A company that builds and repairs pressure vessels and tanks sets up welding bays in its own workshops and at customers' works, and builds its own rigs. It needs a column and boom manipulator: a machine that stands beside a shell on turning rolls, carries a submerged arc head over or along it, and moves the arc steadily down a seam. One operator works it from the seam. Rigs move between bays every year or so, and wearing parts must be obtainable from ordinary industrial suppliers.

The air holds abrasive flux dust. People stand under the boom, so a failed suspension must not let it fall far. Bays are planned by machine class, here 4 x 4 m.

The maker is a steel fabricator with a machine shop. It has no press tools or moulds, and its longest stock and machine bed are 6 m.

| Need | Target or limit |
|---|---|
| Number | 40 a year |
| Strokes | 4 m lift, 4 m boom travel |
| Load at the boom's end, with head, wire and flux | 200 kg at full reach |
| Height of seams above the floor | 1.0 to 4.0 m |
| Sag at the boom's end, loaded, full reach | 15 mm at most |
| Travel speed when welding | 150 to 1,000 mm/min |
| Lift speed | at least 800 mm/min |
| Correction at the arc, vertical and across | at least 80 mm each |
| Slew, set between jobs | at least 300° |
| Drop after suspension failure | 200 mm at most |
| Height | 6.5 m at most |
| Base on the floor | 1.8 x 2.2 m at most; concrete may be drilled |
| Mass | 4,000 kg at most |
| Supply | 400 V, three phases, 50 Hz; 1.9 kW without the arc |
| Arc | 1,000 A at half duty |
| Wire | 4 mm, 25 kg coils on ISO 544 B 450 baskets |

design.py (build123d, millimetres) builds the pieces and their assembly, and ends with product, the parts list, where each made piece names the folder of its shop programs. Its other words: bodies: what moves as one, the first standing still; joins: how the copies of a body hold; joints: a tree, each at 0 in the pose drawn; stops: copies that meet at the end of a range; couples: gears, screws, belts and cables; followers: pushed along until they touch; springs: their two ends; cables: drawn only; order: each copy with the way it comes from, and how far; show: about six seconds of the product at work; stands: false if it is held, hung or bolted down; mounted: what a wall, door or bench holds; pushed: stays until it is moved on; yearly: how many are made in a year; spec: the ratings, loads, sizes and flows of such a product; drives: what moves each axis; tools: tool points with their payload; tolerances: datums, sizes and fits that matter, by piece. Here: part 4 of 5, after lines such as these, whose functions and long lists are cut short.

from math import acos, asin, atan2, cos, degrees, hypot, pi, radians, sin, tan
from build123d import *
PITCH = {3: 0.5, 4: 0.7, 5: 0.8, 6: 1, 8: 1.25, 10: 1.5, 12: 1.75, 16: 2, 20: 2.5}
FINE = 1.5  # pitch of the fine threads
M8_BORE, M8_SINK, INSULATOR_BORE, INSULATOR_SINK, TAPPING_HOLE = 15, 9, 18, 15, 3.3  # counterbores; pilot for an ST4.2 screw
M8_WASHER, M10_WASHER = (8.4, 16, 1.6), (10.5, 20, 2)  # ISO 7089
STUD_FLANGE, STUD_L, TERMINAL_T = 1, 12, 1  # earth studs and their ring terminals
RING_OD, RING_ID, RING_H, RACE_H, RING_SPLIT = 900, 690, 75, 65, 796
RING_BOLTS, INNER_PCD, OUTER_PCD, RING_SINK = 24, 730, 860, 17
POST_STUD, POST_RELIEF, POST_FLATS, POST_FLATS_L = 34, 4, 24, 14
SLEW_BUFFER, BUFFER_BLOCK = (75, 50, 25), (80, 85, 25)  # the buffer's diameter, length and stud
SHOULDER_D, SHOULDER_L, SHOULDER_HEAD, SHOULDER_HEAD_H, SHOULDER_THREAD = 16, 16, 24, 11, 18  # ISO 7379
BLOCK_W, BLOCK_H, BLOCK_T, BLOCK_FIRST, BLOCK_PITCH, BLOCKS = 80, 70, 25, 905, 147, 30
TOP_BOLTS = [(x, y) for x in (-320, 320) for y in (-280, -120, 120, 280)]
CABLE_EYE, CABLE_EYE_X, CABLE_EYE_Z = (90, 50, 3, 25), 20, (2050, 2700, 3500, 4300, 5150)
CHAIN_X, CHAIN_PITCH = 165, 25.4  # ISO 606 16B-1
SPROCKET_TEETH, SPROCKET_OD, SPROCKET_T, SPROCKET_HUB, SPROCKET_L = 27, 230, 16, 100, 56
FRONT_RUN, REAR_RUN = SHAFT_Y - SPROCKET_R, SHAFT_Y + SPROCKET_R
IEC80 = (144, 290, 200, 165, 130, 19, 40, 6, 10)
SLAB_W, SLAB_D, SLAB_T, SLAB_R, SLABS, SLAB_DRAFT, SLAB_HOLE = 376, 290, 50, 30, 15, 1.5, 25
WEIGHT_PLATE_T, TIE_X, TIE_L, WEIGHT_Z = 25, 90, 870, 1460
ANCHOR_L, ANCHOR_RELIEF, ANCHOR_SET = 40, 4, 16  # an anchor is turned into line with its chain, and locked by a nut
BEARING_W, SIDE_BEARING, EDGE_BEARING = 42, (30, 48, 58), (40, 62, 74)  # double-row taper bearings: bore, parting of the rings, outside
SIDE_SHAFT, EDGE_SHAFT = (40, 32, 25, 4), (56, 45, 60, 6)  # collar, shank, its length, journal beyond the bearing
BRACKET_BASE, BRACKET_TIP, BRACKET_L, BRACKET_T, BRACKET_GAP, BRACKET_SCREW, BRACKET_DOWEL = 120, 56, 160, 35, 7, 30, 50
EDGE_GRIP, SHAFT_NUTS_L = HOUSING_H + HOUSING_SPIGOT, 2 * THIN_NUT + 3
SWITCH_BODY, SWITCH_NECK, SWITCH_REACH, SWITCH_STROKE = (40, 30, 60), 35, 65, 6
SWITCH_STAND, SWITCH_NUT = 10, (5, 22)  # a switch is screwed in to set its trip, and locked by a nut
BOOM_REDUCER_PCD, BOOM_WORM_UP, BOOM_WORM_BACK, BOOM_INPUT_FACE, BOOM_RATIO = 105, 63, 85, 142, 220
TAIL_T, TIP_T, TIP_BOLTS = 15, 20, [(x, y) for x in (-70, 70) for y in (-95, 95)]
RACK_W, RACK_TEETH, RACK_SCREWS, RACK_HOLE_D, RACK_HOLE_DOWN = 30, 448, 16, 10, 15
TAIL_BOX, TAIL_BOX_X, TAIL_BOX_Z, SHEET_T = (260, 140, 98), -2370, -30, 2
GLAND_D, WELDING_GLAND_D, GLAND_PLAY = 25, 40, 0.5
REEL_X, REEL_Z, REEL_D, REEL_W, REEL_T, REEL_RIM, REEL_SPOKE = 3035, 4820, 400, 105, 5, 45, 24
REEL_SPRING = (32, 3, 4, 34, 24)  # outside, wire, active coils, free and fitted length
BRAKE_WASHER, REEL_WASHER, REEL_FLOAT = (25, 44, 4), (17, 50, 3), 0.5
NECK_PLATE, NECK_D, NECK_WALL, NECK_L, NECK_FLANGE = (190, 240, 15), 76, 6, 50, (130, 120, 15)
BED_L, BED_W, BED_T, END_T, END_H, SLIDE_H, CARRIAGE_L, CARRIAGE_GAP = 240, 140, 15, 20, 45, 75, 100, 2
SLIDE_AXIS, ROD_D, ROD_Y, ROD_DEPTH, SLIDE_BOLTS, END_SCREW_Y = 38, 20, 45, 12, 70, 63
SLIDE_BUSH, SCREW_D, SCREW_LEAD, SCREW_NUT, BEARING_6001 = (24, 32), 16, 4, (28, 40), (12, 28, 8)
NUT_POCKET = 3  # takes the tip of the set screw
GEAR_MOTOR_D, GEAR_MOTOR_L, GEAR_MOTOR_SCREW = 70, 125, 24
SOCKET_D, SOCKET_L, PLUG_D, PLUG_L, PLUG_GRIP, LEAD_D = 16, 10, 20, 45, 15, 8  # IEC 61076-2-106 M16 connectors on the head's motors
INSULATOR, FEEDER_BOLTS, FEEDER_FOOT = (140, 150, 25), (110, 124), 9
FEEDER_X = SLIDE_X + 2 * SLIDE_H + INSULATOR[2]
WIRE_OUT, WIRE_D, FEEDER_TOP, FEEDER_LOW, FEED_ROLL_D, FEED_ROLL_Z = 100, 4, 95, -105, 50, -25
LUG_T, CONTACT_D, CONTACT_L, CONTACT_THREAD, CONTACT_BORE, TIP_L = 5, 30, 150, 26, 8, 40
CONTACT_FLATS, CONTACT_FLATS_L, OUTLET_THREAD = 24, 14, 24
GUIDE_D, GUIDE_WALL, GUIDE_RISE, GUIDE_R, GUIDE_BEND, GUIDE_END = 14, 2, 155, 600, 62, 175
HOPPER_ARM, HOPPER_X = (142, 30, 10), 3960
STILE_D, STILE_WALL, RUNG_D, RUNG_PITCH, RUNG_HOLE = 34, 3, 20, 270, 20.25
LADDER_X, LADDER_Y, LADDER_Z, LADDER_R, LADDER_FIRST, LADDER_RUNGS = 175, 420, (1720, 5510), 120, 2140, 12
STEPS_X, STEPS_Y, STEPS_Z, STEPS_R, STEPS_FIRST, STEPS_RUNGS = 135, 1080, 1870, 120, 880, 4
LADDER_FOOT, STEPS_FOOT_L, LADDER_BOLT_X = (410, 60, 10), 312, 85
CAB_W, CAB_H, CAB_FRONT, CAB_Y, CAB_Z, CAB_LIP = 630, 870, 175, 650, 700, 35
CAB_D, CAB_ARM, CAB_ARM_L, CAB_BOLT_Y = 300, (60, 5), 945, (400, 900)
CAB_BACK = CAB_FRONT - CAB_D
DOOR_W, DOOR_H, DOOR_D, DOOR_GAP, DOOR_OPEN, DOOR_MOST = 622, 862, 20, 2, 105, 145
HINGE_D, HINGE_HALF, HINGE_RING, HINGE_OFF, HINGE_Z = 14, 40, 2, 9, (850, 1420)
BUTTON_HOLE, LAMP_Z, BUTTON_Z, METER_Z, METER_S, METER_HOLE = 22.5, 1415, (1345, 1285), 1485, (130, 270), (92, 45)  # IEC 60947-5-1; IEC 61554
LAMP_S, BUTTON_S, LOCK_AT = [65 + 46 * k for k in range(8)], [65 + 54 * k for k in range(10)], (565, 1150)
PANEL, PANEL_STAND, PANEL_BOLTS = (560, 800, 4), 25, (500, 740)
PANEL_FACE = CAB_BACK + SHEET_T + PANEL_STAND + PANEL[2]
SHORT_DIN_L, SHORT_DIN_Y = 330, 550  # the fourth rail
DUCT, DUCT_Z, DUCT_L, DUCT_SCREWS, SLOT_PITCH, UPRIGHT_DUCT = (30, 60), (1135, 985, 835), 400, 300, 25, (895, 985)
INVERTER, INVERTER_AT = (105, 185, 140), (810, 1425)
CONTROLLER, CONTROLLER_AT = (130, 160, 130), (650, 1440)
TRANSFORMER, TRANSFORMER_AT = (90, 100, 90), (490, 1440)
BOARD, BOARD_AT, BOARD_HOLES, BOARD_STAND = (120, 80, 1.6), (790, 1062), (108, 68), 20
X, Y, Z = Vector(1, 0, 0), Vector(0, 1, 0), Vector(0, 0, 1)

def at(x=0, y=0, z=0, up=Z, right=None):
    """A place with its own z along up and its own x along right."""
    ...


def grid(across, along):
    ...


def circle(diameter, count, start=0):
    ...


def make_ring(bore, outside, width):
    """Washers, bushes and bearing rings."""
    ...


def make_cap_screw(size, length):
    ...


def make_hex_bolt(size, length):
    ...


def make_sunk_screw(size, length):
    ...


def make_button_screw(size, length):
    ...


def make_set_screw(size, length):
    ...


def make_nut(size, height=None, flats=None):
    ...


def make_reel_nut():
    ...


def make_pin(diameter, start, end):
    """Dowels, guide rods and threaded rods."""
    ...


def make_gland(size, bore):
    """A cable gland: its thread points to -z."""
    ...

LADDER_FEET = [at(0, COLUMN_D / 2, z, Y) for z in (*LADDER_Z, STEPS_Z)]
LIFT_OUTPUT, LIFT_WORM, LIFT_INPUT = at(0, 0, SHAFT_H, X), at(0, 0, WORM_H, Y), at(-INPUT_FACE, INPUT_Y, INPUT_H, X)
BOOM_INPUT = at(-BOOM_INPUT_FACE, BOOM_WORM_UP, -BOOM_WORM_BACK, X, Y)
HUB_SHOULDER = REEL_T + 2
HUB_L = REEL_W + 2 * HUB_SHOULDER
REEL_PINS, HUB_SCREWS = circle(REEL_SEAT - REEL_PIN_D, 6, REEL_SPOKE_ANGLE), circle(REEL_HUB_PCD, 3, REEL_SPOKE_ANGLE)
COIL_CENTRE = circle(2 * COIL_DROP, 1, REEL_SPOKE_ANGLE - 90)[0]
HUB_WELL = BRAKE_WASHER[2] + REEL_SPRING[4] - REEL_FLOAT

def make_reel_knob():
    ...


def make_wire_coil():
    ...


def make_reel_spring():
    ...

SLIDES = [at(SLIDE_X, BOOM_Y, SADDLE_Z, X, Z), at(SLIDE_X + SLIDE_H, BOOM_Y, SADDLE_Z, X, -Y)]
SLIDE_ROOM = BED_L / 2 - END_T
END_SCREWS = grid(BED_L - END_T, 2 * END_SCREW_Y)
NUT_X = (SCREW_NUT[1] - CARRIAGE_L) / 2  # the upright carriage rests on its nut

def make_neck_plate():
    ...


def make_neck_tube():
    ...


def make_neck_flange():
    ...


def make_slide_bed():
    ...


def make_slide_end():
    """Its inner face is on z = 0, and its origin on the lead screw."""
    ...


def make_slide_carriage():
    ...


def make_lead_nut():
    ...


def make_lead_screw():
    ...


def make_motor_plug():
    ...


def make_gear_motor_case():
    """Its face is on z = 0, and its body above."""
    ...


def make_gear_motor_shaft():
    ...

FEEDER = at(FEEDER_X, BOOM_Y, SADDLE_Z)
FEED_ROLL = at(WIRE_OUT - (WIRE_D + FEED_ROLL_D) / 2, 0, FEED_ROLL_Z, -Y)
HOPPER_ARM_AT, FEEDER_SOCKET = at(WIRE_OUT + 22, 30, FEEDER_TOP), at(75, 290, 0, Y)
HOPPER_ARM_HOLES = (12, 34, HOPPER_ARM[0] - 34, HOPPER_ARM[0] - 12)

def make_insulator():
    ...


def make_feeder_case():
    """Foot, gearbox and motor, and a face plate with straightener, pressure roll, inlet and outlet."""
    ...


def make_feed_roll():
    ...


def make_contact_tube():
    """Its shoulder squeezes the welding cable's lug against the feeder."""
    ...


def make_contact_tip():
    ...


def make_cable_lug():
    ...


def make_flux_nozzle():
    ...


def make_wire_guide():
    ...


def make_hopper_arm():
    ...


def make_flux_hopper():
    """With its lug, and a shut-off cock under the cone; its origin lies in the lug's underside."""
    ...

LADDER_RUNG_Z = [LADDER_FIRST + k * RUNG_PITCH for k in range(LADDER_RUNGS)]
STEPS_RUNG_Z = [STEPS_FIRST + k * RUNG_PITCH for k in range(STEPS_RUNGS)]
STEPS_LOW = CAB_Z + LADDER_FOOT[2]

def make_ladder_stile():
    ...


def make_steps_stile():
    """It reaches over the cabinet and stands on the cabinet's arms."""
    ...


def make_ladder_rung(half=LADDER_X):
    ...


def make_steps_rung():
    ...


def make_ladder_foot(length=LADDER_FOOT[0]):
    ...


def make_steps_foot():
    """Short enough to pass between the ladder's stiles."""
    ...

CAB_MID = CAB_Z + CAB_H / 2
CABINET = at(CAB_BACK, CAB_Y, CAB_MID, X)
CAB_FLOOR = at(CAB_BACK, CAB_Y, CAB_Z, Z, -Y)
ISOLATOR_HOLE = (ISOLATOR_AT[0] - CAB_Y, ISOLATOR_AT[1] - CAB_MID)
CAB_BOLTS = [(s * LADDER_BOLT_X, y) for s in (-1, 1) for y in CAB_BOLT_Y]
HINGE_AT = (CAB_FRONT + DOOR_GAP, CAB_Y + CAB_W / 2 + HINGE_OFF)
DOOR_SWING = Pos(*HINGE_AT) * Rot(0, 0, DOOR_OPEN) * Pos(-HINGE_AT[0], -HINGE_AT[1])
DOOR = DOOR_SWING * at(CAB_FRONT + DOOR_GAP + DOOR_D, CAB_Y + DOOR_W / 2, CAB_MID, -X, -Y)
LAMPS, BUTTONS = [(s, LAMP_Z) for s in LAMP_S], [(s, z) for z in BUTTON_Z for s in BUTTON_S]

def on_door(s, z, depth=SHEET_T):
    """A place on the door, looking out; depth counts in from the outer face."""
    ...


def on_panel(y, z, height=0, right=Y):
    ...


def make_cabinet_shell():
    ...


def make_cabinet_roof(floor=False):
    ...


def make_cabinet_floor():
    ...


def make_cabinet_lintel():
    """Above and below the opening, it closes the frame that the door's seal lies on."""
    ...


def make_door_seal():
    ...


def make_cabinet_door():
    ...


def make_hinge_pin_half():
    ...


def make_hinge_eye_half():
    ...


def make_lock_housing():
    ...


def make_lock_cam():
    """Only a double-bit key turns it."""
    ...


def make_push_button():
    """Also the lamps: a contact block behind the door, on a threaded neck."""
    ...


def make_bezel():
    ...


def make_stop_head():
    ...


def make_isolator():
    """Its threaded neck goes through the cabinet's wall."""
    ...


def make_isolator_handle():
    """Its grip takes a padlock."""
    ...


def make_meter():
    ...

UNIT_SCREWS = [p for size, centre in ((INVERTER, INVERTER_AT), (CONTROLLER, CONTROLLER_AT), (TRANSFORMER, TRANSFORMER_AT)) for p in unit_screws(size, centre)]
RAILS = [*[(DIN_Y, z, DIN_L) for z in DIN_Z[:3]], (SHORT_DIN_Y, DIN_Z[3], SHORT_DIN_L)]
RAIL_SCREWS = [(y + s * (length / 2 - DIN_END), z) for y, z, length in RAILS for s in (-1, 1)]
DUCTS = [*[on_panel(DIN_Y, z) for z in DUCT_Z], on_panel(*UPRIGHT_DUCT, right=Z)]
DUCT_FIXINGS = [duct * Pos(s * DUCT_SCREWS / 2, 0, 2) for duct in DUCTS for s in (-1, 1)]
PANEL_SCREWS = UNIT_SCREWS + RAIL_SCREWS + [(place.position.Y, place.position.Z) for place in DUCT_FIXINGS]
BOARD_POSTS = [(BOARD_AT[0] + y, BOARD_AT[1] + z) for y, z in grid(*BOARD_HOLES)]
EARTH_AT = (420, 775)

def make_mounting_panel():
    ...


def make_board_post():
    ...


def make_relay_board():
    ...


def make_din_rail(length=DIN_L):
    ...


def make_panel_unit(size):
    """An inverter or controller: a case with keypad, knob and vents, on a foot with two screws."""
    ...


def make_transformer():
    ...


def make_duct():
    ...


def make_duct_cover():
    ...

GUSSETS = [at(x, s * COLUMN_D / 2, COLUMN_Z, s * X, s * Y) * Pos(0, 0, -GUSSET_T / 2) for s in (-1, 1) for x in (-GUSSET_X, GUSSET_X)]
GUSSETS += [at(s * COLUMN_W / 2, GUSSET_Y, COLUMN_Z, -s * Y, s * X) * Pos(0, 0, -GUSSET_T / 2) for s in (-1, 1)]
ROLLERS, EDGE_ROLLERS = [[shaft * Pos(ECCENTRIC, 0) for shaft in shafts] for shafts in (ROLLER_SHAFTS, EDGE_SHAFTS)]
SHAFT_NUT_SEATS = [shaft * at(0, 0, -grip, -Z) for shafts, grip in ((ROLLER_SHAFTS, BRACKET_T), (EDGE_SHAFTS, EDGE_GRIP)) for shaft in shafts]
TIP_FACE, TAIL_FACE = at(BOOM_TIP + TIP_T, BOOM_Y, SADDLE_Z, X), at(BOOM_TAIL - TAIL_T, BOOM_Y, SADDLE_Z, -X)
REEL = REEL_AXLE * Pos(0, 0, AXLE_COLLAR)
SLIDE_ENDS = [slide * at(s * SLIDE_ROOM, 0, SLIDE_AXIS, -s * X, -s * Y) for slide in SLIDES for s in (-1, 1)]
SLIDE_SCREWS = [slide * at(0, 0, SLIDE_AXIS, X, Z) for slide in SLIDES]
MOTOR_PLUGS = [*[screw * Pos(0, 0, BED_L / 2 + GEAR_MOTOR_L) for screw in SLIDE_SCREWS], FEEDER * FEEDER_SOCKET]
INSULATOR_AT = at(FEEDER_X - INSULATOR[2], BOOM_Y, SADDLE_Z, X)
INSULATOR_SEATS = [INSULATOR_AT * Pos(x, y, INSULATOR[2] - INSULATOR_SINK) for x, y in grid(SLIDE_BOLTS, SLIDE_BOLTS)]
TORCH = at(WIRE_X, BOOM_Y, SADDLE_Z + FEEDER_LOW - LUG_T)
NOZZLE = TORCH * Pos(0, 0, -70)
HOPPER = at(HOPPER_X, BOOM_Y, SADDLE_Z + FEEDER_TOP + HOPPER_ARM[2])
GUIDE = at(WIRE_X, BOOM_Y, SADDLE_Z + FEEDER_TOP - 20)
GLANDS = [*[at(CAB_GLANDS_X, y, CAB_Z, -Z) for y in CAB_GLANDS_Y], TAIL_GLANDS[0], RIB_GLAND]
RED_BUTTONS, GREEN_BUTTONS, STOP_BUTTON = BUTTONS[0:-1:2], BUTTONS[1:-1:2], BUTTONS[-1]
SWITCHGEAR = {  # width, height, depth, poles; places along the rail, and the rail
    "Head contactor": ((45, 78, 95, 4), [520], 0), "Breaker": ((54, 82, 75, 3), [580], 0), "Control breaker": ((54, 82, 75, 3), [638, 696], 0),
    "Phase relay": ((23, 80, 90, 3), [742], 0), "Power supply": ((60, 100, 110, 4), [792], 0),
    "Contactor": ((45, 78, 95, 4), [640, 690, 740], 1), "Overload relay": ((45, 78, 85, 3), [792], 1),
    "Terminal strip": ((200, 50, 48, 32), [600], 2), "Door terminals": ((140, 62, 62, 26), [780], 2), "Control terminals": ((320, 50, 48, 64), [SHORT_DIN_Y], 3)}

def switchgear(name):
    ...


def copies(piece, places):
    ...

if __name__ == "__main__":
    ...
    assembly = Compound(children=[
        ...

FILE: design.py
        *copies(make_reel_knob(), [REEL * Pos(x, y, HUB_SHOULDER + REEL_W + REEL_T) for x, y in REEL_PINS[::2]]),  # Reel knob
        REEL * Pos(*COIL_CENTRE, HUB_SHOULDER) * make_wire_coil(),  # Wire coil-1
        REEL * Pos(0, 0, HUB_L - HUB_WELL) * make_ring(*BRAKE_WASHER),  # Brake washer-1
        REEL * Pos(0, 0, HUB_L + REEL_FLOAT - REEL_SPRING[4]) * make_reel_spring(),  # Reel spring-1
        REEL * Pos(0, 0, HUB_L + REEL_FLOAT) * make_ring(*REEL_WASHER),  # Spring washer-1
        REEL * Pos(0, 0, HUB_L + REEL_FLOAT + REEL_WASHER[2]) * make_reel_nut(),  # Reel nut-1
        # ---- head slides
        TIP_FACE * make_neck_plate(),  # Neck plate-1
        *copies(make_hex_bolt(16, 35), [TIP_FACE * Pos(x, y, NECK_PLATE[2]) for x, y in TIP_BOLTS]),  # Neck bolt
        TIP_FACE * Pos(0, 0, NECK_PLATE[2]) * make_neck_tube(),  # Neck tube-1
        TIP_FACE * Pos(0, 0, NECK_PLATE[2] + NECK_L) * make_neck_flange(),  # Neck flange-1
        *copies(make_slide_bed(), SLIDES),  # Slide bed
        *copies(make_cap_screw(8, 20), [slide * Pos(x, y, BED_T - M8_SINK) for slide in SLIDES for x, y in grid(SLIDE_BOLTS, SLIDE_BOLTS)]),  # Bed screw
        *copies(make_slide_end(), SLIDE_ENDS),  # Slide end
        *copies(make_cap_screw(6, 55), [slide * Pos(x, y, BED_T + END_H) for slide in SLIDES for x, y in END_SCREWS]),  # Slide end screw
        *copies(make_pin(ROD_D, 0.25 - SLIDE_ROOM - ROD_DEPTH, SLIDE_ROOM + ROD_DEPTH - 0.25), [slide * at(0, s * ROD_Y, SLIDE_AXIS, X) for slide in SLIDES for s in (-1, 1)]),  # Guide rod
        *copies(make_slide_carriage(), SLIDES),  # Slide carriage
        *copies(make_ring(ROD_D + 0.05, SLIDE_BUSH[0] + 0.03, SLIDE_BUSH[1]), [slide * at(e * CARRIAGE_L / 2, s * ROD_Y, SLIDE_AXIS, -e * X) for slide in SLIDES for e in (-1, 1) for s in (-1, 1)]),  # Slide bush
        *copies(make_lead_screw(), SLIDE_SCREWS),  # Lead screw
        *copies(make_lead_nut(), [screw * Pos(0, 0, NUT_X) for screw in SLIDE_SCREWS]),  # Lead nut
        *copies(make_set_screw(6, 20), [slide * Pos(NUT_X, 0, SLIDE_AXIS + SCREW_NUT[0] / 2 - NUT_POCKET + 20) for slide in SLIDES]),  # Lead nut set screw
        *copies(make_ring(BEARING_6001[0], 17.1, BEARING_6001[2]), [end * at(0, 0, 0, -Z) for end in SLIDE_ENDS]),  # Screw bearing inner
        *copies(make_ring(17.2, *BEARING_6001[1:]), [end * at(0, 0, 0, -Z) for end in SLIDE_ENDS]),  # Screw bearing outer
        *copies(make_gear_motor_case(), [screw * Pos(0, 0, BED_L / 2) for screw in SLIDE_SCREWS]),  # Slide motor case
        *copies(make_gear_motor_shaft(), [screw * Pos(0, 0, BED_L / 2) for screw in SLIDE_SCREWS]),  # Slide motor shaft
        *copies(make_sunk_screw(4, 25), [end * Pos(s * GEAR_MOTOR_SCREW, 0) for end in SLIDE_ENDS[1::2] for s in (-1, 1)]),  # Slide motor screw
        # ---- welding head
        INSULATOR_AT * make_insulator(),  # Insulator-1
        *copies(make_ring(*M8_WASHER), INSULATOR_SEATS),  # Insulator washer
        *copies(make_cap_screw(8, 25), [seat * Pos(0, 0, M8_WASHER[2]) for seat in INSULATOR_SEATS]),  # Insulator screw
        FEEDER * make_feeder_case(),  # Wire feeder-1
        FEEDER * FEED_ROLL * make_feed_roll(),  # Feed roll-1
        *copies(make_cap_screw(8, 25), [FEEDER * at(FEEDER_FOOT, y, z, X) for y, z in grid(*FEEDER_BOLTS)]),  # Feeder screw
        *copies(make_motor_plug(), MOTOR_PLUGS),  # Motor plug
        TORCH * make_cable_lug(),  # Cable lug-1
        TORCH * make_contact_tube(),  # Contact tube-1
        TORCH * Pos(0, 0, -CONTACT_L) * make_contact_tip(),  # Contact tip-1
        NOZZLE * make_flux_nozzle(),  # Flux nozzle-1
        GUIDE * make_wire_guide(),  # Wire guide-1
        *copies(make_set_screw(6, 12), [NOZZLE * at(0, -CONTACT_D / 2 - 12, -18, -Y), GUIDE * at(0, -GUIDE_D / 2 - 12, 10, -Y)]),  # Head set screw
        FEEDER * HOPPER_ARM_AT * make_hopper_arm(),  # Hopper arm-1
        HOPPER * make_flux_hopper(),  # Flux hopper-1
        *copies(make_cap_screw(8, 20), [FEEDER * HOPPER_ARM_AT * (Pos(x, 0, HOPPER_ARM[2]) if k < 2 else at(x, 0, 0, -Z)) for k, x in enumerate(HOPPER_ARM_HOLES)]),  # Hopper screw
        # ---- ladders
        *copies(make_ladder_foot(), [*LADDER_FEET[:2], at(0, STEPS_Y, CAB_Z)]),  # Ladder foot
        LADDER_FEET[2] * make_steps_foot(),  # Steps foot-1
        *copies(make_ladder_stile(), [at(s * LADDER_X) for s in (-1, 1)]),  # Ladder stile
        *copies(make_ladder_rung(), [at(-LADDER_X - STILE_D / 2, LADDER_Y, z, X) for z in LADDER_RUNG_Z]),  # Ladder rung
        *copies(make_steps_stile(), [at(s * STEPS_X) for s in (-1, 1)]),  # Steps stile
        *copies(make_steps_rung(), [at(-STEPS_X - STILE_D / 2, STEPS_Y, z, X) for z in STEPS_RUNG_Z]),  # Steps rung
        *copies(make_hex_bolt(10, 20), [foot * Pos(s * LADDER_BOLT_X, 0, LADDER_FOOT[2]) for foot in LADDER_FEET for s in (-1, 1)]),  # Ladder bolt
        *copies(make_hex_bolt(10, 20), [at(x, y, CAB_Z + SHEET_T) for x, y in CAB_BOLTS]),  # Cabinet bolt
        *copies(make_hex_bolt(10, 30), [at(s * LADDER_BOLT_X, STEPS_Y, STEPS_LOW) for s in (-1, 1)]),  # Steps bolt
        *copies(make_nut(10), [at(x, y, CAB_Z - CAB_ARM[1], -Z) for x, y in (*CAB_BOLTS, (-LADDER_BOLT_X, STEPS_Y), (LADDER_BOLT_X, STEPS_Y))]),  # Arm nut
        # ---- cabinet
        CABINET * make_cabinet_shell(),  # Cabinet shell-1
        at(CAB_BACK, CAB_Y, CAB_Z + CAB_H, -Z, Y) * make_cabinet_roof(),  # Cabinet roof-1
        CAB_FLOOR * make_cabinet_floor(),  # Cabinet floor-1
        *copies(make_cabinet_lintel(), [CABINET * Pos(0, s * (CAB_H - CAB_LIP - SHEET_T) / 2, CAB_D - SHEET_T) for s in (-1, 1)]),  # Cabinet lintel
        CABINET * at(*ISOLATOR_HOLE, SHEET_T, -Z) * make_isolator(),  # Isolator-1
        CABINET * at(*ISOLATOR_HOLE, 0, -Z) * make_isolator_handle(),  # Isolator handle-1
        *copies(make_gland(GLAND_D, 18), GLANDS),  # Gland M25
        *copies(make_nut(GLAND_D, 5, 30), [gland * at(0, 0, -SHEET_T, -Z) for gland in GLANDS[:-1]]),  # Lock nut M25
        *copies(make_hinge_pin_half(), [at(*HINGE_AT, z) for z in HINGE_Z]),  # Hinge pin half
        *copies(make_hinge_eye_half(), [DOOR_SWING * at(*HINGE_AT, z) for z in HINGE_Z]),  # Hinge eye half
        DOOR * make_cabinet_door(),  # Cabinet door-1
        DOOR * Pos(DOOR_W / 2, 0, SHEET_T) * make_door_seal(),  # Door seal-1
        on_door(*LOCK_AT) * make_lock_housing(),  # Lock housing-1
        on_door(*LOCK_AT) * make_lock_cam(),  # Lock cam-1
        *copies(make_push_button(), [on_door(*p) for p in LAMPS]),  # Pilot lamp
        *copies(make_push_button(), [on_door(*p) for p in RED_BUTTONS]),  # Red button
        *copies(make_push_button(), [on_door(*p) for p in GREEN_BUTTONS]),  # Green button
        on_door(*STOP_BUTTON) * make_push_button(),  # Emergency stop block-1
        on_door(*STOP_BUTTON, 0) * make_stop_head(),  # Emergency stop head-1
        *copies(make_bezel(), [on_door(*p, 0) for p in (*LAMPS, *BUTTONS[:-1], LOCK_AT)]),  # Bezel
        *copies(make_meter(), [on_door(s, METER_Z, 0) for s in METER_S]),  # Meter
        *copies(make_nut(6, PANEL_STAND), [CABINET * Pos(x, y, SHEET_T) for x, y in grid(*PANEL_BOLTS)]),  # Panel spacer
        *copies(make_button_screw(6, 12), [CABINET * at(x, y, z, up) for z, up in ((0, -Z), (PANEL_FACE - CAB_BACK, Z)) for x, y in grid(*PANEL_BOLTS)]),  # Panel screw
        on_panel(CAB_Y, CAB_MID, -PANEL[2]) * make_mounting_panel(),  # Mounting panel-1
        on_panel(*EARTH_AT) * make_ring(5.3, 10, 1),  # Earth washer-1
        on_panel(*EARTH_AT, 1) * make_cap_screw(5, 12),  # Earth stud-1
        on_panel(*EARTH_AT, -PANEL[2]) * at(up=-Z) * make_nut(5),  # Earth nut-1
        *copies(make_din_rail(), [on_panel(y, z) for y, z, _ in RAILS[:3]]),  # DIN rail
        on_panel(*RAILS[3][:2]) * make_din_rail(SHORT_DIN_L),  # Short DIN rail-1
        *copies(make_duct(), DUCTS),  # Duct
        *copies(make_duct_cover(), [duct * Pos(0, 0, DUCT[1]) for duct in DUCTS]),  # Duct cover
        on_panel(*INVERTER_AT) * make_panel_unit(INVERTER),  # Inverter-1
        on_panel(*CONTROLLER_AT) * make_panel_unit(CONTROLLER),  # Head controller-1
        on_panel(*TRANSFORMER_AT) * make_transformer(),  # Transformer-1
        *copies(make_cap_screw(4, 8), [*[on_panel(*p, 3) for p in UNIT_SCREWS], *[on_panel(*p, 1) for p in RAIL_SCREWS], *DUCT_FIXINGS]),  # Device screw, nylon patch
        *switchgear("Head contactor"),  # Head contactor
        *switchgear("Breaker"),  # Breaker
        *switchgear("Control breaker"),  # Control breaker
        *switchgear("Phase relay"),  # Phase relay
        *switchgear("Power supply"),  # Power supply
        *switchgear("Contactor"),  # Contactor
        *switchgear("Overload relay"),  # Overload relay
        *switchgear("Terminal strip"),  # Terminal strip
        *switchgear("Door terminals"),  # Door terminals
        *switchgear("Control terminals"),  # Control terminals
        *copies(make_board_post(), [on_panel(*p) for p in BOARD_POSTS]),  # Board post
        on_panel(*BOARD_AT, BOARD_STAND) * make_relay_board(),  # Relay board-1
        *copies(make_cap_screw(3, 6), [on_panel(*p, BOARD_STAND + BOARD[2]) for p in BOARD_POSTS]),  # Board screw
    ])


# ================================================================ the product
BLUE, BLACK, GREY, DARK, OILED, ZINC = "#2379b8 paint", "#1c1d1f paint", "#a3aca6 paint", "blackened steel", "#6f655c steel", "zinc steel"
S235, S355, C45, CRMO, SHEET, ALUMINIUM = "mild steel S235", "structural steel S355", "steel C45", "alloy steel 42CrMo4", "steel DC01", "aluminium 6061-T6"


def one(name, *numbers):
    return [f"{name}-{k}" for k in numbers or (1,)]


def some(name, last, first=1):
    return one(name, *range(first, last + 1))


def made(material, finish, *names):
    return {name: {"folder": name.lower().replace(" ", "_"), "material": material, "finish": finish} for name in names}


def thread(size, place, depth, male=False, pitch=None):
    """A thread that runs from a place down its z."""
    return {"male": male, "d": size, "pitch": pitch or PITCH[size], "from": list(place.position), "to": list((place * Pos(0, 0, -depth)).position)}


def bought(what, finish, material, grams, *threads):
    return {"bought": what, "finish": finish, "material": material, "grams": grams, **({"threads": list(threads)} if threads else {})}


def motor_threads(frame, place):
    return [thread(frame[8], place * at(x, y, 0, -Z), 16) for x, y in circle(frame[3], 4, 45)]


def put(names, way=None, travel=60):
    return {"put": names, **({"from": list(way), "travel": travel} if way else {})}


def group(name, way, travel, *steps):
    return [{"group": name, "steps": list(steps)}, put(["@" + name], way, travel)]


def axis_of(place):
    return (place * Pos(0, 0, 1)).position - place.position


def hinge(name, parent, place, **more):
    return {"name": name, "type": "hinge", "on": parent, "moves": name, "at": list(place.position), "axis": list(axis_of(place)), **more}


def slide(name, parent, child, place, low, high, **more):
    return {"name": name, "type": "slide", "on": parent, "moves": child, "at": list(place.position), "axis": list(axis_of(place)), "range": [low, high], **more}


def joined(how, host, *groups):
    return [[name, host, how] for names in groups for name in names]


def paired(how, first, second):
    return [[a, b, how] for a, b in zip(first, second)]


def cable(diameter, finish, *points):
    """Points are (body, place, direction)."""
    return {"d": diameter, "finish": finish, "through": [[body, list(place), list(Vector(way).normalized())] for body, place, way in points]}


def laid(body, radius, *corners):
    """The points of a cable that is laid in straights, with bends of one radius."""
    spots = [Vector(corner) for corner in corners]
    ways = [(b - a).normalized() for a, b in zip(spots, spots[1:])]
    points = [(body, spots[0], ways[0])]
    for spot, before, after in zip(spots[1:], ways, ways[1:]):
        lead = radius * tan(radians(before.get_angle(after)) / 2)
        points += [(body, spot - before * lead, before), (body, spot + after * lead, after)]
    points.append((body, spots[-1], ways[-1]))
    return [points[0], *[point for last, point in zip(points, points[1:]) if (point[1] - last[1]).length > 1]]


def spot(place, x=0, y=0, z=0):
    return (place * Pos(x, y, z)).position


RING = "crossed roller slewing ring 900 x 690 x 75, sealed"
LIFT_GEAR, BOOM_GEAR = "two-stage worm reducer, size 80/135, 1000:1, 1420 N m", "helical-worm reducer, size 63, 220:1, 150 N m"
LIFT_MOTOR = "three-phase brake motor IEC 80 B5, 400 V 0.55 kW 1390 rpm, brake 8 N m"
BOOM_MOTOR = "three-phase inverter motor IEC 80 B5, 400 V 0.55 kW 1400 rpm, forced cooling"
SLIDE_MOTOR, SLIDE_SCREW = "DC gear motor 24 V 30 W, 50 rpm, 3 N m, with encoder and suppression chokes", "lead screw Tr16x4 with bronze nut"
TAPER, EDGE_TAPER = [f"double-row taper roller bearing {bore}x{outside}x{BEARING_W}, sealed" for bore, _, outside in (SIDE_BEARING, EDGE_BEARING)]
SWITCH, MAIN_SWITCH = "roller plunger limit switch, 1 NO + 1 NC, panel mount M16, IP67", "main isolator, 3 poles, 400 V 25 A, with a padlockable handle, IP65"
CHAIN_LINK = "connecting link for roller chain ISO 606 16B-1"
FEED_UNIT, HINGE, LOCK = "submerged arc wire feeder with straightener, suppressed gear motor 42 V 150 W", "weld-on hinge 14 x 80", "quarter-turn cam lock 22 mm, for a double-bit key"
STANDARD = {
    "Inlet screw": "ISO4762 M5x16", "Ring screw": "ISO4762 M16x70", "Clamp bolt": "ISO4017 M12x35", "Flange bolt": "ISO4017 M16x50", "Post nut": "ISO4032 M16", "Top bolt": "ISO4017 M12x35", "Reducer screw": "ISO4762 M16x45",
    "Lift motor screw": "ISO4762 M10x25", "Sprocket bolt, thread lock": "ISO4017 M16x35", "Tie rod": f"ROD M20x{TIE_L}", "Tie nut": "ISO4032 M20", "Pad screw, thread lock": "ISO4762 M10x40",
    "Cover screw": "ISO10642 M6x16", "Housing screw": "ISO4762 M12x35", "Bracket screw": "ISO4762 M12x45", "Bracket dowel": "ISO2338 8x40", "Roller nut": "ISO4035 M20x1.5", "Adjuster nut": "ISO4032 M20",
    "Spring housing screw": "ISO4762 M8x60", "Striker screw": "ISO10642 M6x25", "End stop screw": "ISO4762 M8x80", "Drive washer": "ISO7089 M10", "Drive screw": "ISO4762 M10x40",
    "Boom reducer screw": "ISO10642 M8x30", "Boom motor screw": "ISO4762 M10x25", "Pinion set screw, thread lock": "ISO4026 M8x10", "Yoke set screw": "ISO4026 M8x16", "Rack screw": "ISO4762 M8x30", "Tail box screw": "ISO7380 M6x10",
    "Tail lid screw": "TAPPING 4.2x9.5", "Reel foot screw": "ISO4762 M8x20", "Reel screw, thread lock": "ISO7380 M6x20", "Hub screw": "ISO7380 M6x20", "Brake washer": "ISO7089 M24", "Reel nut": "ISO7040 M16", "Neck bolt": "ISO4017 M16x35",
    "Bed screw": "ISO4762 M8x20", "Slide end screw": "ISO4762 M6x55", "Lead nut set screw": "ISO4026 M6x20", "Screw bearing inner": "BEARING 6001", "Screw bearing outer": "BEARING 6001",
    "Slide motor screw": "ISO10642 M4x25", "Insulator washer": "ISO7089 M8", "Insulator screw": "ISO4762 M8x25", "Feeder screw": "ISO4762 M8x25", "Head set screw": "ISO4026 M6x12", "Hopper screw": "ISO4762 M8x20",
    "Ladder bolt": "ISO4017 M10x20", "Cabinet bolt": "ISO4017 M10x20", "Steps bolt": "ISO4017 M10x30", "Arm nut": "ISO4032 M10", "Panel screw": "ISO7380 M6x12",
    "Earth washer": "ISO7089 M5", "Earth stud": "ISO4762 M5x12", "Earth nut": "ISO4032 M5", "Bonding nut": "ISO4032 M6", "Tie lock nut": "ISO4035 M20", "Anchor lock nut": "ISO4035 M20", "Tail cover screw": "ISO7380 M6x12",
    "Device screw, nylon patch": "ISO4762 M4x8", "Terminal screw": "ISO4762 M4x12", "Board screw": "ISO4762 M3x6"}
BUTTON_NECK, BEZEL_THREAD = thread(22, at(z=10), 10, True, 1), thread(22, at(z=11), 11, False, 1)


def socket_thread(place):
    return thread(SOCKET_D, place * Pos(0, 0, SOCKET_L), SOCKET_L, True, 0.75)


PIECES = {
    **made(S235, BLUE, "Deck", "Front wall", "Rear wall", "Side wall", "Long rib", "Cross rib", "Foot", "Foot gusset", "Ring seat", "Dog block", "Clamp strap", "Foot flange", "Column gusset", "Column cap",
           "Arm bracket", "Cable arm", "Cable eye", "Cabinet arm", "Top plate", "Lifting eye", "Lower shelf", "Upper shelf", "Rear wing", "Front frame", "Rear frame", "Saddle cover",
           "Drive plate", "End stop", "Tail plate", "Tip plate", "Rack seat", "Cable tray", "Buffer block", "Tail cover"),
    **made(S355, BLUE, "Column tube", "Arrest block", "Saddle plate", "Switch arm", "Pawl support", "Boom tube", "Stop pin"),
    **made(CRMO, OILED, "Column rail", "Boom rail"),
    **made(S235, BLACK, "Weight plate", "Reel foot", "Reel post", "Neck plate", "Neck tube", "Neck flange", "Hopper arm", "Ladder foot", "Steps foot", "Ladder stile", "Steps stile"),
    **made(S355, BLACK, "Reel axle", "Ladder rung", "Steps rung"),
    **made(S355, ZINC, "Slew dog"), **made(S235, ZINC, "Striker", "Reel pin", "Spring housing", "Switch bracket"),
    **made(S355, DARK, "Roller bracket"),
    **made(C45, DARK, "Roller housing", "Sprocket", "Pinion"),
    **made(C45, ZINC, "Clamp post"),
    **made(C45, "steel", "Roller", "Edge roller"),
    **made(CRMO, DARK, "Eccentric shaft", "Edge shaft", "Chain adjuster", "Chain anchor", "Chain yoke", "Pawl"),
    **made(S235, "#8d4540 paint", "Sprocket cap"),
    **made("cast iron", BLACK, "Weight slab"),
    **made("PA6", "white plastic", "Guide pad"), **made("PA6", "black plastic", "Reel hub"),
    **made("stainless steel 420", "stainless steel", "Pawl pin"), **made("stainless steel 304", "stainless steel", "Plunger", "Wire guide"),
    **made("spring steel", DARK, "Pawl spring", "Reel spring"),
    **made(SHEET, BLUE, "Tail box", "Tail lid"), **made(S235, "#d6b3a2 paint", "Reel flange"),
    **made(SHEET, GREY, "Cabinet shell", "Cabinet roof", "Cabinet floor", "Cabinet lintel", "Cabinet door"), **made("galvanised steel DX51D", ZINC, "Mounting panel"),
    **made(ALUMINIUM, "black aluminium", "Slide bed", "Slide end", "Slide carriage"),
    **made("phenolic laminate", "#4a3220 plastic", "Insulator"), **made("copper", "copper", "Contact tube"), **made("FR4", "green plastic", "Relay board"),
    **{name: {"bought": size} for name, size in STANDARD.items()},
    "Shoulder screw": bought("shoulder screw ISO 7379 16x16 M12", DARK, "steel", 78, thread(12, at(), SHOULDER_THREAD, True)),
    "Slew buffer": bought("rubber buffer 75x50, steel faced, with M12 stud", "black rubber", "rubber", 450, thread(12, at(), SLEW_BUFFER[2], True)),
    "Flange plug": bought("rubber blanking plug for a 36 mm bore", "black rubber", "rubber", 12),
    "Supply inlet": bought("appliance inlet IEC 60309 400 V 32 A 3P+N+PE", "red plastic", "PA6", 220),
    "Source plug": bought("keyed remote plug for the welding power source, 7 poles", "black plastic", "PA6", 70),
    "Pendant": bought("pendant station, 12 buttons and an emergency stop with 2 NC, 24 V 3 A, IP65", "#d9a520 plastic", "ABS", 900),
    "Welding plug": bought("welding cable plug 1000 A, for 240 mm2", "black plastic", "brass", 450),
    "Bonding stud": bought("weld stud ISO 13918 M6x12", "copper", "steel", 3, thread(6, at(z=STUD_FLANGE + STUD_L), STUD_L, True)),
    "Ring terminal": bought("crimp ring terminal 4 mm2 M6", "copper", "copper", 3),
    "Switch nut": bought("lock nut M16x1.5", "brass", "brass", 8, thread(16, at(z=SWITCH_NUT[0]), SWITCH_NUT[0], False, FINE)),
    "Lock nut M40": bought("lock nut M40x1.5", "grey plastic", "PA6", 5, thread(40, at(z=6), 6, False, FINE)),
    "Lock nut M25": bought("lock nut M25x1.5", "grey plastic", "PA6", 2, thread(25, at(z=5), 5, False, FINE)),
    "Gland M40": bought("cable gland M40x1.5, for 19 to 28 mm", "black plastic", "PA6", 40, thread(40, at(), 10, True, FINE)),
    "Gland M25": bought("cable gland M25x1.5, for 13 to 18 mm or with an insert for two cables", "black plastic", "PA6", 15, thread(25, at(), 10, True, FINE)),
    "Inner race": bought(RING, DARK, "steel", 63000),
    "Outer race": bought(RING, "#33261f paint", "steel", 62000, *[thread(16, at(x, y, RING_H), 35) for x, y in circle(OUTER_PCD, RING_BOLTS, 7.5)]),
    "Lift reducer case": bought(LIFT_GEAR, BLUE, "cast iron", 66000, *motor_threads(IEC80, LIFT_INPUT)),
    "Lift reducer shaft": bought(LIFT_GEAR, "steel", "steel", 20000, *[thread(16, at(0, 0, s * (CHAIN_X - SPROCKET_T / 2 + SPROCKET_L - 1), s * Z), 36) for s in (-1, 1)]),
    "Lift reducer worm": bought(LIFT_GEAR, "steel", "steel", 13000),
    "Lift reducer input": bought(LIFT_GEAR, "steel", "steel", 1200),
    "Lift motor stator": bought(LIFT_MOTOR, BLUE, "cast iron", 14000), "Lift motor rotor": bought(LIFT_MOTOR, "steel", "steel", 4200),
    "Boom reducer case": bought(BOOM_GEAR, BLUE, "aluminium", 6500, *motor_threads(IEC80, BOOM_INPUT), *[thread(8, at(x, y), 20) for x, y in circle(BOOM_REDUCER_PCD, 4, 45)]),
    "Boom reducer shaft": bought(BOOM_GEAR, "steel", "steel", 2700), "Boom reducer input": bought(BOOM_GEAR, "steel", "steel", 800),
    "Boom motor stator": bought(BOOM_MOTOR, "#2b3238 paint", "cast iron", 12500), "Boom motor rotor": bought(BOOM_MOTOR, "steel", "steel", 4200),
    "Roller bearing outer": bought(TAPER, "steel", "steel", 250), "Roller bearing inner": bought(TAPER, "steel", "steel", 230),
    "Edge bearing outer": bought(EDGE_TAPER, "steel", "steel", 400), "Edge bearing inner": bought(EDGE_TAPER, "steel", "steel", 380),
    **{name: {**bought(f"circlip DIN 471 {size}", DARK, "spring steel", grams), "flexible": True}
       for name, size, grams in (("Roller circlip", "30x1.5", 3), ("Edge circlip", "40x1.75", 6), ("Pin circlip", "40x1.75", 6), ("Yoke circlip", "45x1.75", 8))},
    "Chain link": bought(CHAIN_LINK, DARK, "steel", 48), "Chain link plate": bought(CHAIN_LINK, DARK, "steel", 19),
    "Junction box": bought("junction box 80 x 50 x 45, IP65, six glands, 10 terminals 24 V", "#8a8f96 plastic", "PC", 170), "Tail terminals": bought("terminal block, 14 ways, 2.5 mm2 24 A", "#a8926a plastic", "PA6", 90),
    "Pawl washer": bought("stainless shim washer DIN 988 40x50x1.5", "stainless steel", "stainless steel", 8),
    "Plunger bush": bought("sintered bronze bush 16x20x20", "bronze", "bronze", 15), "Slide bush": bought("sintered bronze bush 20x24x32", "bronze", "bronze", 30),
    "Limit switch body": bought(SWITCH, "#3a3f45 plastic", "zinc", 160, thread(16, at(z=SWITCH_NECK), SWITCH_NECK, True, FINE)), "Limit switch plunger": bought(SWITCH, "steel", "steel", 30),
    "Buffer": bought("rubber buffer 40x30 with M8 stud", "black rubber", "rubber", 70, thread(8, at(), 16, True)),
    "Rack": bought("rack, module 3, 30 x 30, counterbored, one run of 448 teeth", DARK, "steel", 26000),
    "Grommet": bought("rubber grommet 70 for an 8 mm wall", "black rubber", "rubber", 20),
    "Cable bush": bought("rubber cable bush for a 36 mm bore", "black rubber", "rubber", 9),
    "Wire coil": {**bought("coil of 4 mm submerged arc wire on a basket ISO 544 B 450, 25 kg", "copper", "steel", 25000), "prop": True},
    "Reel knob": bought("star knob DIN 6336, 32 mm, with M6x20 stud", "black plastic", "PA6", 14, thread(6, at(), 20, True)),
    "Motor plug": bought("keyed cable plug IEC 61076-2-106 M16, 7 poles 5 A", "chrome", "zinc", 30, thread(SOCKET_D, at(up=-Z), SOCKET_L + 1, False, 0.75)),
    "Pad washer": bought("thick washer DIN 7349, 10.5x25x4", ZINC, "steel", 12), "Spring washer": bought("large washer ISO 7093, 17x50x3", ZINC, "steel", 41),
    "Guide rod": bought("hardened ground shaft 20 h6, cut to length", "chrome", "steel", 550),
    "Lead screw": bought(SLIDE_SCREW, "steel", "steel", 280), "Lead nut": bought(SLIDE_SCREW, "bronze", "bronze", 150),
    "Slide motor case": bought(SLIDE_MOTOR, "#555a66 paint", "steel", 1300, socket_thread(Pos(0, 0, GEAR_MOTOR_L)), *[thread(4, at(0, s * GEAR_MOTOR_SCREW, 0, -Z), 10) for s in (-1, 1)]),
    "Slide motor shaft": bought(SLIDE_MOTOR, "steel", "steel", 110),
    "Wire feeder": bought(FEED_UNIT, "#4b4a44 paint", "aluminium", 10500, thread(20, at(WIRE_OUT, 0, FEEDER_LOW, -Z), OUTLET_THREAD, False, FINE), thread(6, at(WIRE_OUT, -18, FEEDER_TOP - 10, -Y), 11),
                          socket_thread(FEEDER_SOCKET), *[thread(8, HOPPER_ARM_AT * Pos(x, 0), 16) for x in HOPPER_ARM_HOLES[:2]]),
    "Feed roll": bought(FEED_UNIT, "brass", "steel", 450),
    "Cable lug": bought("copper cable lug 240 mm2 M20", "copper", "copper", 190),
    "Contact tip": bought("contact tip M12 for 4 mm wire", "copper", "copper", 55, thread(12, at(z=13), 13, True)),
    "Flux nozzle": bought("concentric flux nozzle for a 30 mm contact tube", "#6a6c68 paint", "aluminium", 330, thread(6, at(0, -28, -18, -Y), 13)),
    "Flux hopper": bought("flux hopper 6 l with shut-off cock", BLUE, "steel", 2600, *[thread(8, at(FEEDER_X + HOPPER_ARM_AT.position.X - HOPPER_X + x, 30, 0, -Z), 12) for x in HOPPER_ARM_HOLES[2:]]),
    "Hinge pin half": bought(HINGE, GREY, "steel", 80), "Hinge eye half": bought(HINGE, GREY, "steel", 55),
    "Lock housing": bought(LOCK, "brass", "zinc", 60, BUTTON_NECK), "Lock cam": bought(LOCK, "brass", "zinc", 45),
    "Pilot lamp": bought("LED pilot lamp 22 mm, 24 V 0.5 W", "#b8762a plastic", "PC", 25, BUTTON_NECK),
    "Red button": bought("push button 22 mm, red, 1 NC, 24 V 3 A", "#9c3430 plastic", "PC", 35, BUTTON_NECK),
    "Green button": bought("push button 22 mm, green, 1 NO, 24 V 3 A", "#35504a plastic", "PC", 35, BUTTON_NECK),
    "Emergency stop block": bought("contact block for an emergency stop button 22 mm, 2 NC", "#9c3430 plastic", "PC", 40, BUTTON_NECK),
    "Emergency stop head": bought("latching mushroom head 40 mm", "red plastic", "PC", 25, BEZEL_THREAD),
    "Bezel": bought("bezel ring M22x1", "chrome", "zinc", 12, BEZEL_THREAD),
    "Meter": bought("digital panel meter 96 x 48, 24 V 2 W, isolated input", "#3a3a3c plastic", "ABS", 130),
    "Door seal": bought("self-adhesive EPDM foam seal 12 x 27", "#4d524f rubber", "foam", 140),
    "Panel spacer": bought("hexagon spacer M6x25, tapped through", ZINC, "steel", 11, thread(6, at(z=PANEL_STAND), PANEL_STAND)),
    "Board post": bought("hexagon spacer M3x20, male and female", "brass", "brass", 4, thread(3, at(), 6, True), thread(3, at(z=BOARD_STAND), 8)),

    "DIN rail": bought("top-hat rail EN 60715 35 x 7.5", ZINC, "steel", 140), "Short DIN rail": bought("top-hat rail EN 60715 35 x 7.5, cut short", ZINC, "steel", 115),
    "Duct": bought("slotted wiring duct 30 x 60", "#27548f plastic", "PVC", 100), "Duct cover": bought("wiring duct cover 30", "#27548f plastic", "PVC", 35),
    "Inverter": bought("frequency inverter 400 V 0.75 kW 2.3 A", "#5b6f8e plastic", "ABS", 1500),
    "Head controller": bought("wire feed and slide controller, 42 V 5 A and 2 x 24 V 3 A", "#c9c6c2 plastic", "ABS", 1600),
    "Transformer": bought("control transformer 400 V to 42 V, 250 VA, with secondary fuse T6.3 A", "#4a4038 paint", "steel", 3600),
    "Isolator": bought(MAIN_SWITCH, "#8a8f96 plastic", "PA6", 240, BUTTON_NECK), "Isolator handle": bought(MAIN_SWITCH, "red plastic", "PA6", 60, BEZEL_THREAD),
    "Head contactor": bought("contactor, 4 poles, 20 A, coil 24 V DC", "#77787c plastic", "PA6", 480), "Breaker": bought("circuit breaker, 3 poles, 400 V C10", "#c9c6c2 plastic", "PA6", 330),
    "Control breaker": bought("circuit breaker, 3 poles, 400 V D2", "#c9c6c2 plastic", "PA6", 330),
    "Phase relay": bought("phase sequence relay 400 V", "#b8762a plastic", "PA6", 110), "Power supply": bought("power supply 400 V to 24 V DC 5 A", "#8fa5c0 plastic", "aluminium", 650),
    "Contactor": bought("contactor, 3 poles, 4 kW 9 A, coil 24 V DC", "#77787c plastic", "PA6", 480), "Overload relay": bought("motor overload relay 1.2 to 1.8 A", "#3a3f45 plastic", "PA6", 260),
    "Terminal strip": bought("terminal strip, 32 ways, 4 mm2 32 A", "#a8926a plastic", "PA6", 300),
    "Door terminals": bought("double-level terminal strip, 52 ways, 2.5 mm2 24 A", "#a8926a plastic", "PA6", 350), "Control terminals": bought("terminal strip, 64 ways, 2.5 mm2 24 A", "#8d8d88 plastic", "PA6", 450)}
PIECES["Clamp post"]["threads"] = [thread(16, at(z=-POST_RELIEF), POST_STUD - POST_RELIEF, True)]
PIECES["Eccentric shaft"]["threads"] = [thread(20, at(z=-SIDE_SHAFT[2] - 4), BRACKET_T + SHAFT_NUTS_L - SIDE_SHAFT[2] - 4, True, FINE)]
PIECES["Edge shaft"]["threads"] = [thread(20, at(z=-EDGE_SHAFT[2] - 4), EDGE_GRIP + SHAFT_NUTS_L - EDGE_SHAFT[2] - 4, True, FINE)]
PIECES["Chain anchor"]["threads"] = [thread(20, at(z=-ANCHOR_RELIEF), ANCHOR_L - ANCHOR_RELIEF, True)]
PIECES["Weight plate"]["threads"] = [thread(20, at(s * CHAIN_X, REAR_RUN, WEIGHT_PLATE_T), WEIGHT_PLATE_T) for s in (-1, 1)]

ROLLER_COUNT, EDGE_COUNT, BEZELS = len(ROLLERS), len(EDGE_ROLLERS), len(LAMPS) + len(BUTTONS)
SIDE_PIECES = ("Eccentric shaft", "Roller", "Roller bearing outer", "Roller bearing inner", "Roller circlip")
EDGE_PIECES = ("Edge shaft", "Edge roller", "Edge bearing outer", "Edge bearing inner", "Edge circlip")
BASE_PLATES = [*one("Front wall"), *one("Rear wall"), *some("Side wall", 2), *some("Long rib", 2), *some("Cross rib", 2)]
DOOR_DEVICES = [*some("Pilot lamp", len(LAMPS)), *some("Red button", len(RED_BUTTONS)), *some("Green button", len(GREEN_BUTTONS)), *one("Emergency stop block")]
RAIL_NAMES = [*some("DIN rail", 3), "Short DIN rail-1"]
RAIL_DEVICES = [(name, RAIL_NAMES[rail]) for kind, (_, places, rail) in SWITCHGEAR.items() for name in some(kind, len(places))]
DEVICE_SCREWS = some("Device screw, nylon patch", len(PANEL_SCREWS))


def firsts(*names):
    return [f"{name}-1" for name in names]


def bonding(*numbers):
    return [name for piece in ("Bonding stud", "Ring terminal", "Bonding nut") for name in one(piece, *numbers)]


def slide_frame(k):
    """What stands still in head slide k."""
    return [f"Slide bed-{k}", *some("Bed screw", 4 * k, 4 * k - 3), *some("Slide end screw", 4 * k, 4 * k - 3), f"Slide motor case-{k}", f"Motor plug-{k}",
            *[name for piece in ("Slide end", "Guide rod", "Screw bearing outer", "Slide motor screw") for name in some(piece, 2 * k, 2 * k - 1)]]


def slide_carriage(k):
    return [f"Slide carriage-{k}", *some("Slide bush", 4 * k, 4 * k - 3), f"Lead nut-{k}", f"Lead nut set screw-{k}"]


BODIES = {
    "base": firsts("Deck"),
    "dog": firsts("Slew dog"),
    "column": [*firsts("Outer race", "Foot flange", "Column tube", "Column cap", "Arm bracket", "Cable arm", "Top plate", "Lift reducer case", "Lift motor stator", "Stop pin", "Flange plug"),
               *some("Flange bolt", RING_BOLTS), *some("Column rail", 2), *some("Column gusset", len(GUSSETS)), *some("Arrest block", BLOCKS), *some("Cable eye", len(CABLE_EYE_Z)), *some("Cabinet arm", 2),
               *some("Cable bush", 4), *bonding(2, 3, 4), *some("Lifting eye", 2), *some("Top bolt", len(TOP_BOLTS)), *some("Reducer screw", 4), *some("Lift motor screw", 4),
               *some("Striker", 2), *some("Striker screw", 4), *some("End stop", 2), *some("End stop screw", 6), *some("Buffer", 2),
               *some("Ladder foot", 3), "Steps foot-1", *some("Ladder stile", 2), *some("Ladder rung", LADDER_RUNGS), *some("Steps stile", 2), *some("Steps rung", STEPS_RUNGS),
               *some("Ladder bolt", 6), *some("Cabinet bolt", 4), *some("Steps bolt", 2), *some("Arm nut", 6),
               *firsts("Cabinet shell", "Cabinet roof", "Cabinet floor", "Mounting panel", "Earth washer", "Earth stud", "Earth nut", "Inverter", "Head controller", "Transformer", "Relay board", "Isolator", "Isolator handle"),
               *some("Gland M25", 6), *some("Lock nut M25", 6), *some("Cabinet lintel", 2), *some("Hinge pin half", 2), *some("Panel spacer", 4), *some("Panel screw", 8), *RAIL_NAMES, *some("Duct", 4), *some("Duct cover", 4),
               *DEVICE_SCREWS, *[name for name, _ in RAIL_DEVICES], *some("Board post", 4), *some("Board screw", 4)],
    "door": [*firsts("Cabinet door", "Door seal", "Lock housing", "Emergency stop head"), *some("Hinge eye half", 2), *DOOR_DEVICES, *some("Bezel", BEZELS), *some("Meter", 2), *bonding(5)],
    "lock": firsts("Lock cam"),
    "sprockets": [*firsts("Lift reducer shaft"), *some("Sprocket", 2), *some("Sprocket cap", 2), *some("Sprocket bolt, thread lock", 2)],
    "lift worm": firsts("Lift reducer worm"),
    "lift rotor": firsts("Lift motor rotor", "Lift reducer input"),
    "counterweight": [*some("Weight plate", 2), *some("Weight slab", SLABS), *some("Tie rod", 2), *some("Tie nut", 4), *some("Guide pad", 8), *some("Pad washer", 8), *some("Pad screw, thread lock", 8),
                      *some("Tie lock nut", 4), *some("Chain anchor", 2), *some("Anchor lock nut", 2)],
    "saddle": [*firsts("Saddle plate", "Lower shelf", "Upper shelf", "Pawl pin", "Spring housing", "Plunger bush", "Pawl spring", "Switch bracket", "Drive plate", "Boom reducer case", "Boom motor stator"),
               *some("Rear wing", 4), *some("Front frame", 4), *some("Rear frame", 4), *some("Switch arm", 2), *some("Saddle cover", 2), *some("Cover screw", 8),
               *some("Roller housing", 8), *some("Housing screw", 32), *some("Roller bracket", 8), *some("Bracket screw", 16), *some("Bracket dowel", 16),
               *[name for piece in ("Eccentric shaft", "Roller bearing inner", "Roller circlip") for name in some(piece, ROLLER_COUNT)], *some("Roller nut", 2 * len(SHAFT_NUT_SEATS)),
               *[name for piece in ("Edge shaft", "Edge bearing inner", "Edge circlip") for name in some(piece, EDGE_COUNT)],
               *some("Pawl support", 2), *some("Pawl washer", 2), *some("Pin circlip", 2), *some("Spring housing screw", 2), *some("Limit switch body", 5), *some("Switch nut", 5),
               "Junction box-1", *some("Terminal screw", 2), *one("Cable bush", 6, 7, 8), *some("Drive washer", 4), *some("Drive screw", 4), *some("Boom reducer screw", 4), *some("Boom motor screw", 4)],
    **{f"roller {k}": [f"Roller-{k}", f"Roller bearing outer-{k}"] for k in range(1, ROLLER_COUNT + 1)},
    **{f"edge roller {k}": [f"Edge roller-{k}", f"Edge bearing outer-{k}"] for k in range(1, EDGE_COUNT + 1)},
    "pawl": [*firsts("Pawl", "Chain yoke"), *some("Yoke circlip", 2), *some("Chain adjuster", 2), *some("Adjuster nut", 4), "Yoke set screw-1"],
    **{f"link {k}": [f"Chain link-{k}", f"Chain link plate-{k}"] for k in range(1, 5)},
    "pawl plunger": firsts("Plunger"),
    **{f"switch {k}": [f"Limit switch plunger-{k}"] for k in range(1, 6)},
    "pinion": firsts("Boom reducer shaft", "Pinion", "Pinion set screw, thread lock"),
    "boom rotor": firsts("Boom motor rotor", "Boom reducer input"),
    "boom": [*firsts("Boom tube", "Tail plate", "Tail cover", "Tip plate", "Rack seat", "Tail box", "Tail lid", "Gland M40", "Lock nut M40", "Reel foot", "Reel post", "Reel axle", "Brake washer", "Reel spring", "Spring washer", "Reel nut",
                     "Neck plate", "Neck tube", "Neck flange"), *some("Boom rail", 2), "Rack-1", *some("Rack screw", RACK_SCREWS), *some("Tail box screw", 2), *some("Tail lid screw", 4), *some("Tail cover screw", 4),
             *some("Grommet", 2), "Gland M25-7", "Lock nut M25-7", "Tail terminals-1", *one("Terminal screw", 3, 4), *some("Reel foot screw", 4), *some("Neck bolt", 4),
             *one("Striker", 3, 4), *some("Striker screw", 8, 5), *one("End stop", 3, 4), *some("End stop screw", 12, 7), *one("Buffer", 3, 4), *slide_frame(1)],
    "reel": [*firsts("Reel hub", "Wire coil"), *some("Reel flange", 2), *some("Reel pin", 6), *some("Reel screw, thread lock", 6), *some("Hub screw", 3), *some("Reel knob", 3)],
    "head carriage": [*slide_carriage(1), *slide_frame(2)],
    "head": [*slide_carriage(2), *firsts("Insulator", "Wire feeder", "Cable lug", "Contact tube", "Contact tip", "Flux nozzle", "Wire guide", "Hopper arm", "Flux hopper"),
             *some("Insulator washer", 4), *some("Insulator screw", 4), *some("Feeder screw", 4), *some("Head set screw", 2), *some("Hopper screw", 4), "Motor plug-3"],
    **{f"slide screw {k}": [f"Lead screw-{k}", f"Slide motor shaft-{k}", *some("Screw bearing inner", 2 * k, 2 * k - 1)] for k in (1, 2)},
    "feed roll": firsts("Feed roll")}

JOINS = [  # welds are MAG fillets, the rails' bevel welds with preheat, ground flush; the cabinet's are TIG, and the bonding studs are stud welded
    *joined("weld", "Deck-1", BASE_PLATES, firsts("Ring seat", "Dog block"), some("Buffer block", 2)), *joined("weld", "Cable tray-1", some("Long rib", 2), some("Cross rib", 2)),
    *[[wall, plate, "weld"] for wall in firsts("Front wall", "Rear wall") for plate in (*some("Side wall", 2), *some("Long rib", 2))],
    *[[rib, plate, "weld"] for rib in some("Cross rib", 2) for plate in (*some("Side wall", 2), *some("Long rib", 2))],
    *paired("weld", some("Foot", 4), 2 * firsts("Front wall", "Rear wall")), *joined("rests", "Deck-1", firsts("Welding plug", "Source plug", "Pendant")),
    *paired("weld", some("Bonding stud", 5), ["Rear wall-1", "Cabinet arm-2", *one("Cabinet floor", 1, 1), "Cabinet door-1"]),
    *paired("weld", some("Foot", 4), one("Side wall", 1, 1, 2, 2)), *paired("weld", some("Foot gusset", 4), one("Side wall", 1, 1, 2, 2)), *paired("weld", some("Foot gusset", 4), some("Foot", 4)),
    *joined("weld", "Column tube-1", firsts("Foot flange", "Column cap", "Arm bracket"), some("Column rail", 2), some("Column gusset", len(GUSSETS)), some("Arrest block", BLOCKS), some("Cable eye", len(CABLE_EYE_Z)), some("Cabinet arm", 2)),
    *joined("weld", "Foot flange-1", some("Column gusset", len(GUSSETS)), firsts("Stop pin")), ["Cable arm-1", "Arm bracket-1", "weld"],
    *paired("press", [*some("Cable bush", 8), "Flange plug-1"], firsts("Cable arm", "Cable arm", "Column tube", "Foot flange", "Deck", "Saddle plate", "Saddle plate", "Saddle plate", "Foot flange")),
    *joined("weld", "Top plate-1", some("Lifting eye", 2)),
    *joined("weld", "Saddle plate-1", firsts("Lower shelf", "Upper shelf"), some("Rear wing", 4), some("Switch arm", 2), some("Front frame", 4), some("Rear frame", 4), some("Pawl support", 2)),
    *joined("weld", "Upper shelf-1", some("Pawl support", 2), one("Front frame", 3, 4)),
    *joined("weld", "Lower shelf-1", one("Front frame", 1, 2)), *paired("weld", some("Rear frame", 4), some("Rear wing", 4)),
    *paired("press", some("Bracket dowel", 16), [name for name in some("Roller bracket", 8) for _ in (0, 1)]),  # m6 in H7
    *paired("press", some("Roller bearing outer", ROLLER_COUNT), some("Roller", ROLLER_COUNT)), *paired("press", some("Roller bearing inner", ROLLER_COUNT), some("Eccentric shaft", ROLLER_COUNT)),
    *paired("press", some("Edge bearing outer", EDGE_COUNT), some("Edge roller", EDGE_COUNT)), *paired("press", some("Edge bearing inner", EDGE_COUNT), some("Edge shaft", EDGE_COUNT)),
    ["Plunger bush-1", "Spring housing-1", "press"],
    *joined("weld", "Boom tube-1", some("Boom rail", 2), firsts("Tail plate", "Tip plate", "Rack seat")), *joined("snap", "Boom tube-1", some("Grommet", 2)),
    *joined("weld", "Reel post-1", firsts("Reel foot", "Reel axle")), *joined("weld", "Neck tube-1", firsts("Neck plate", "Neck flange")),
    *paired("press", some("Slide bush", 8), one("Slide carriage", 1, 1, 1, 1, 2, 2, 2, 2)),
    *paired("press", some("Screw bearing inner", 4), one("Lead screw", 1, 1, 2, 2)), *paired("press", some("Screw bearing outer", 4), some("Slide end", 4)),
    *[[stile, name, "weld"] for stile in some("Ladder stile", 2) for name in (*some("Ladder rung", LADDER_RUNGS), *one("Ladder foot", 1, 2))],
    *[[stile, name, "weld"] for stile in some("Steps stile", 2) for name in (*some("Steps rung", STEPS_RUNGS), "Steps foot-1", "Ladder foot-3")],
    *joined("weld", "Cabinet shell-1", firsts("Cabinet roof", "Cabinet floor"), some("Cabinet lintel", 2), some("Hinge pin half", 2)), *paired("weld", some("Cabinet lintel", 2), firsts("Cabinet floor", "Cabinet roof")),
    *joined("weld", "Cabinet door-1", some("Hinge eye half", 2)), ["Door seal-1", "Cabinet door-1", "glue"],
    *joined("snap", "Cabinet door-1", some("Meter", 2)), *paired("snap", some("Duct cover", 4), some("Duct", 4)), *[[name, rail, "snap"] for name, rail in RAIL_DEVICES]]
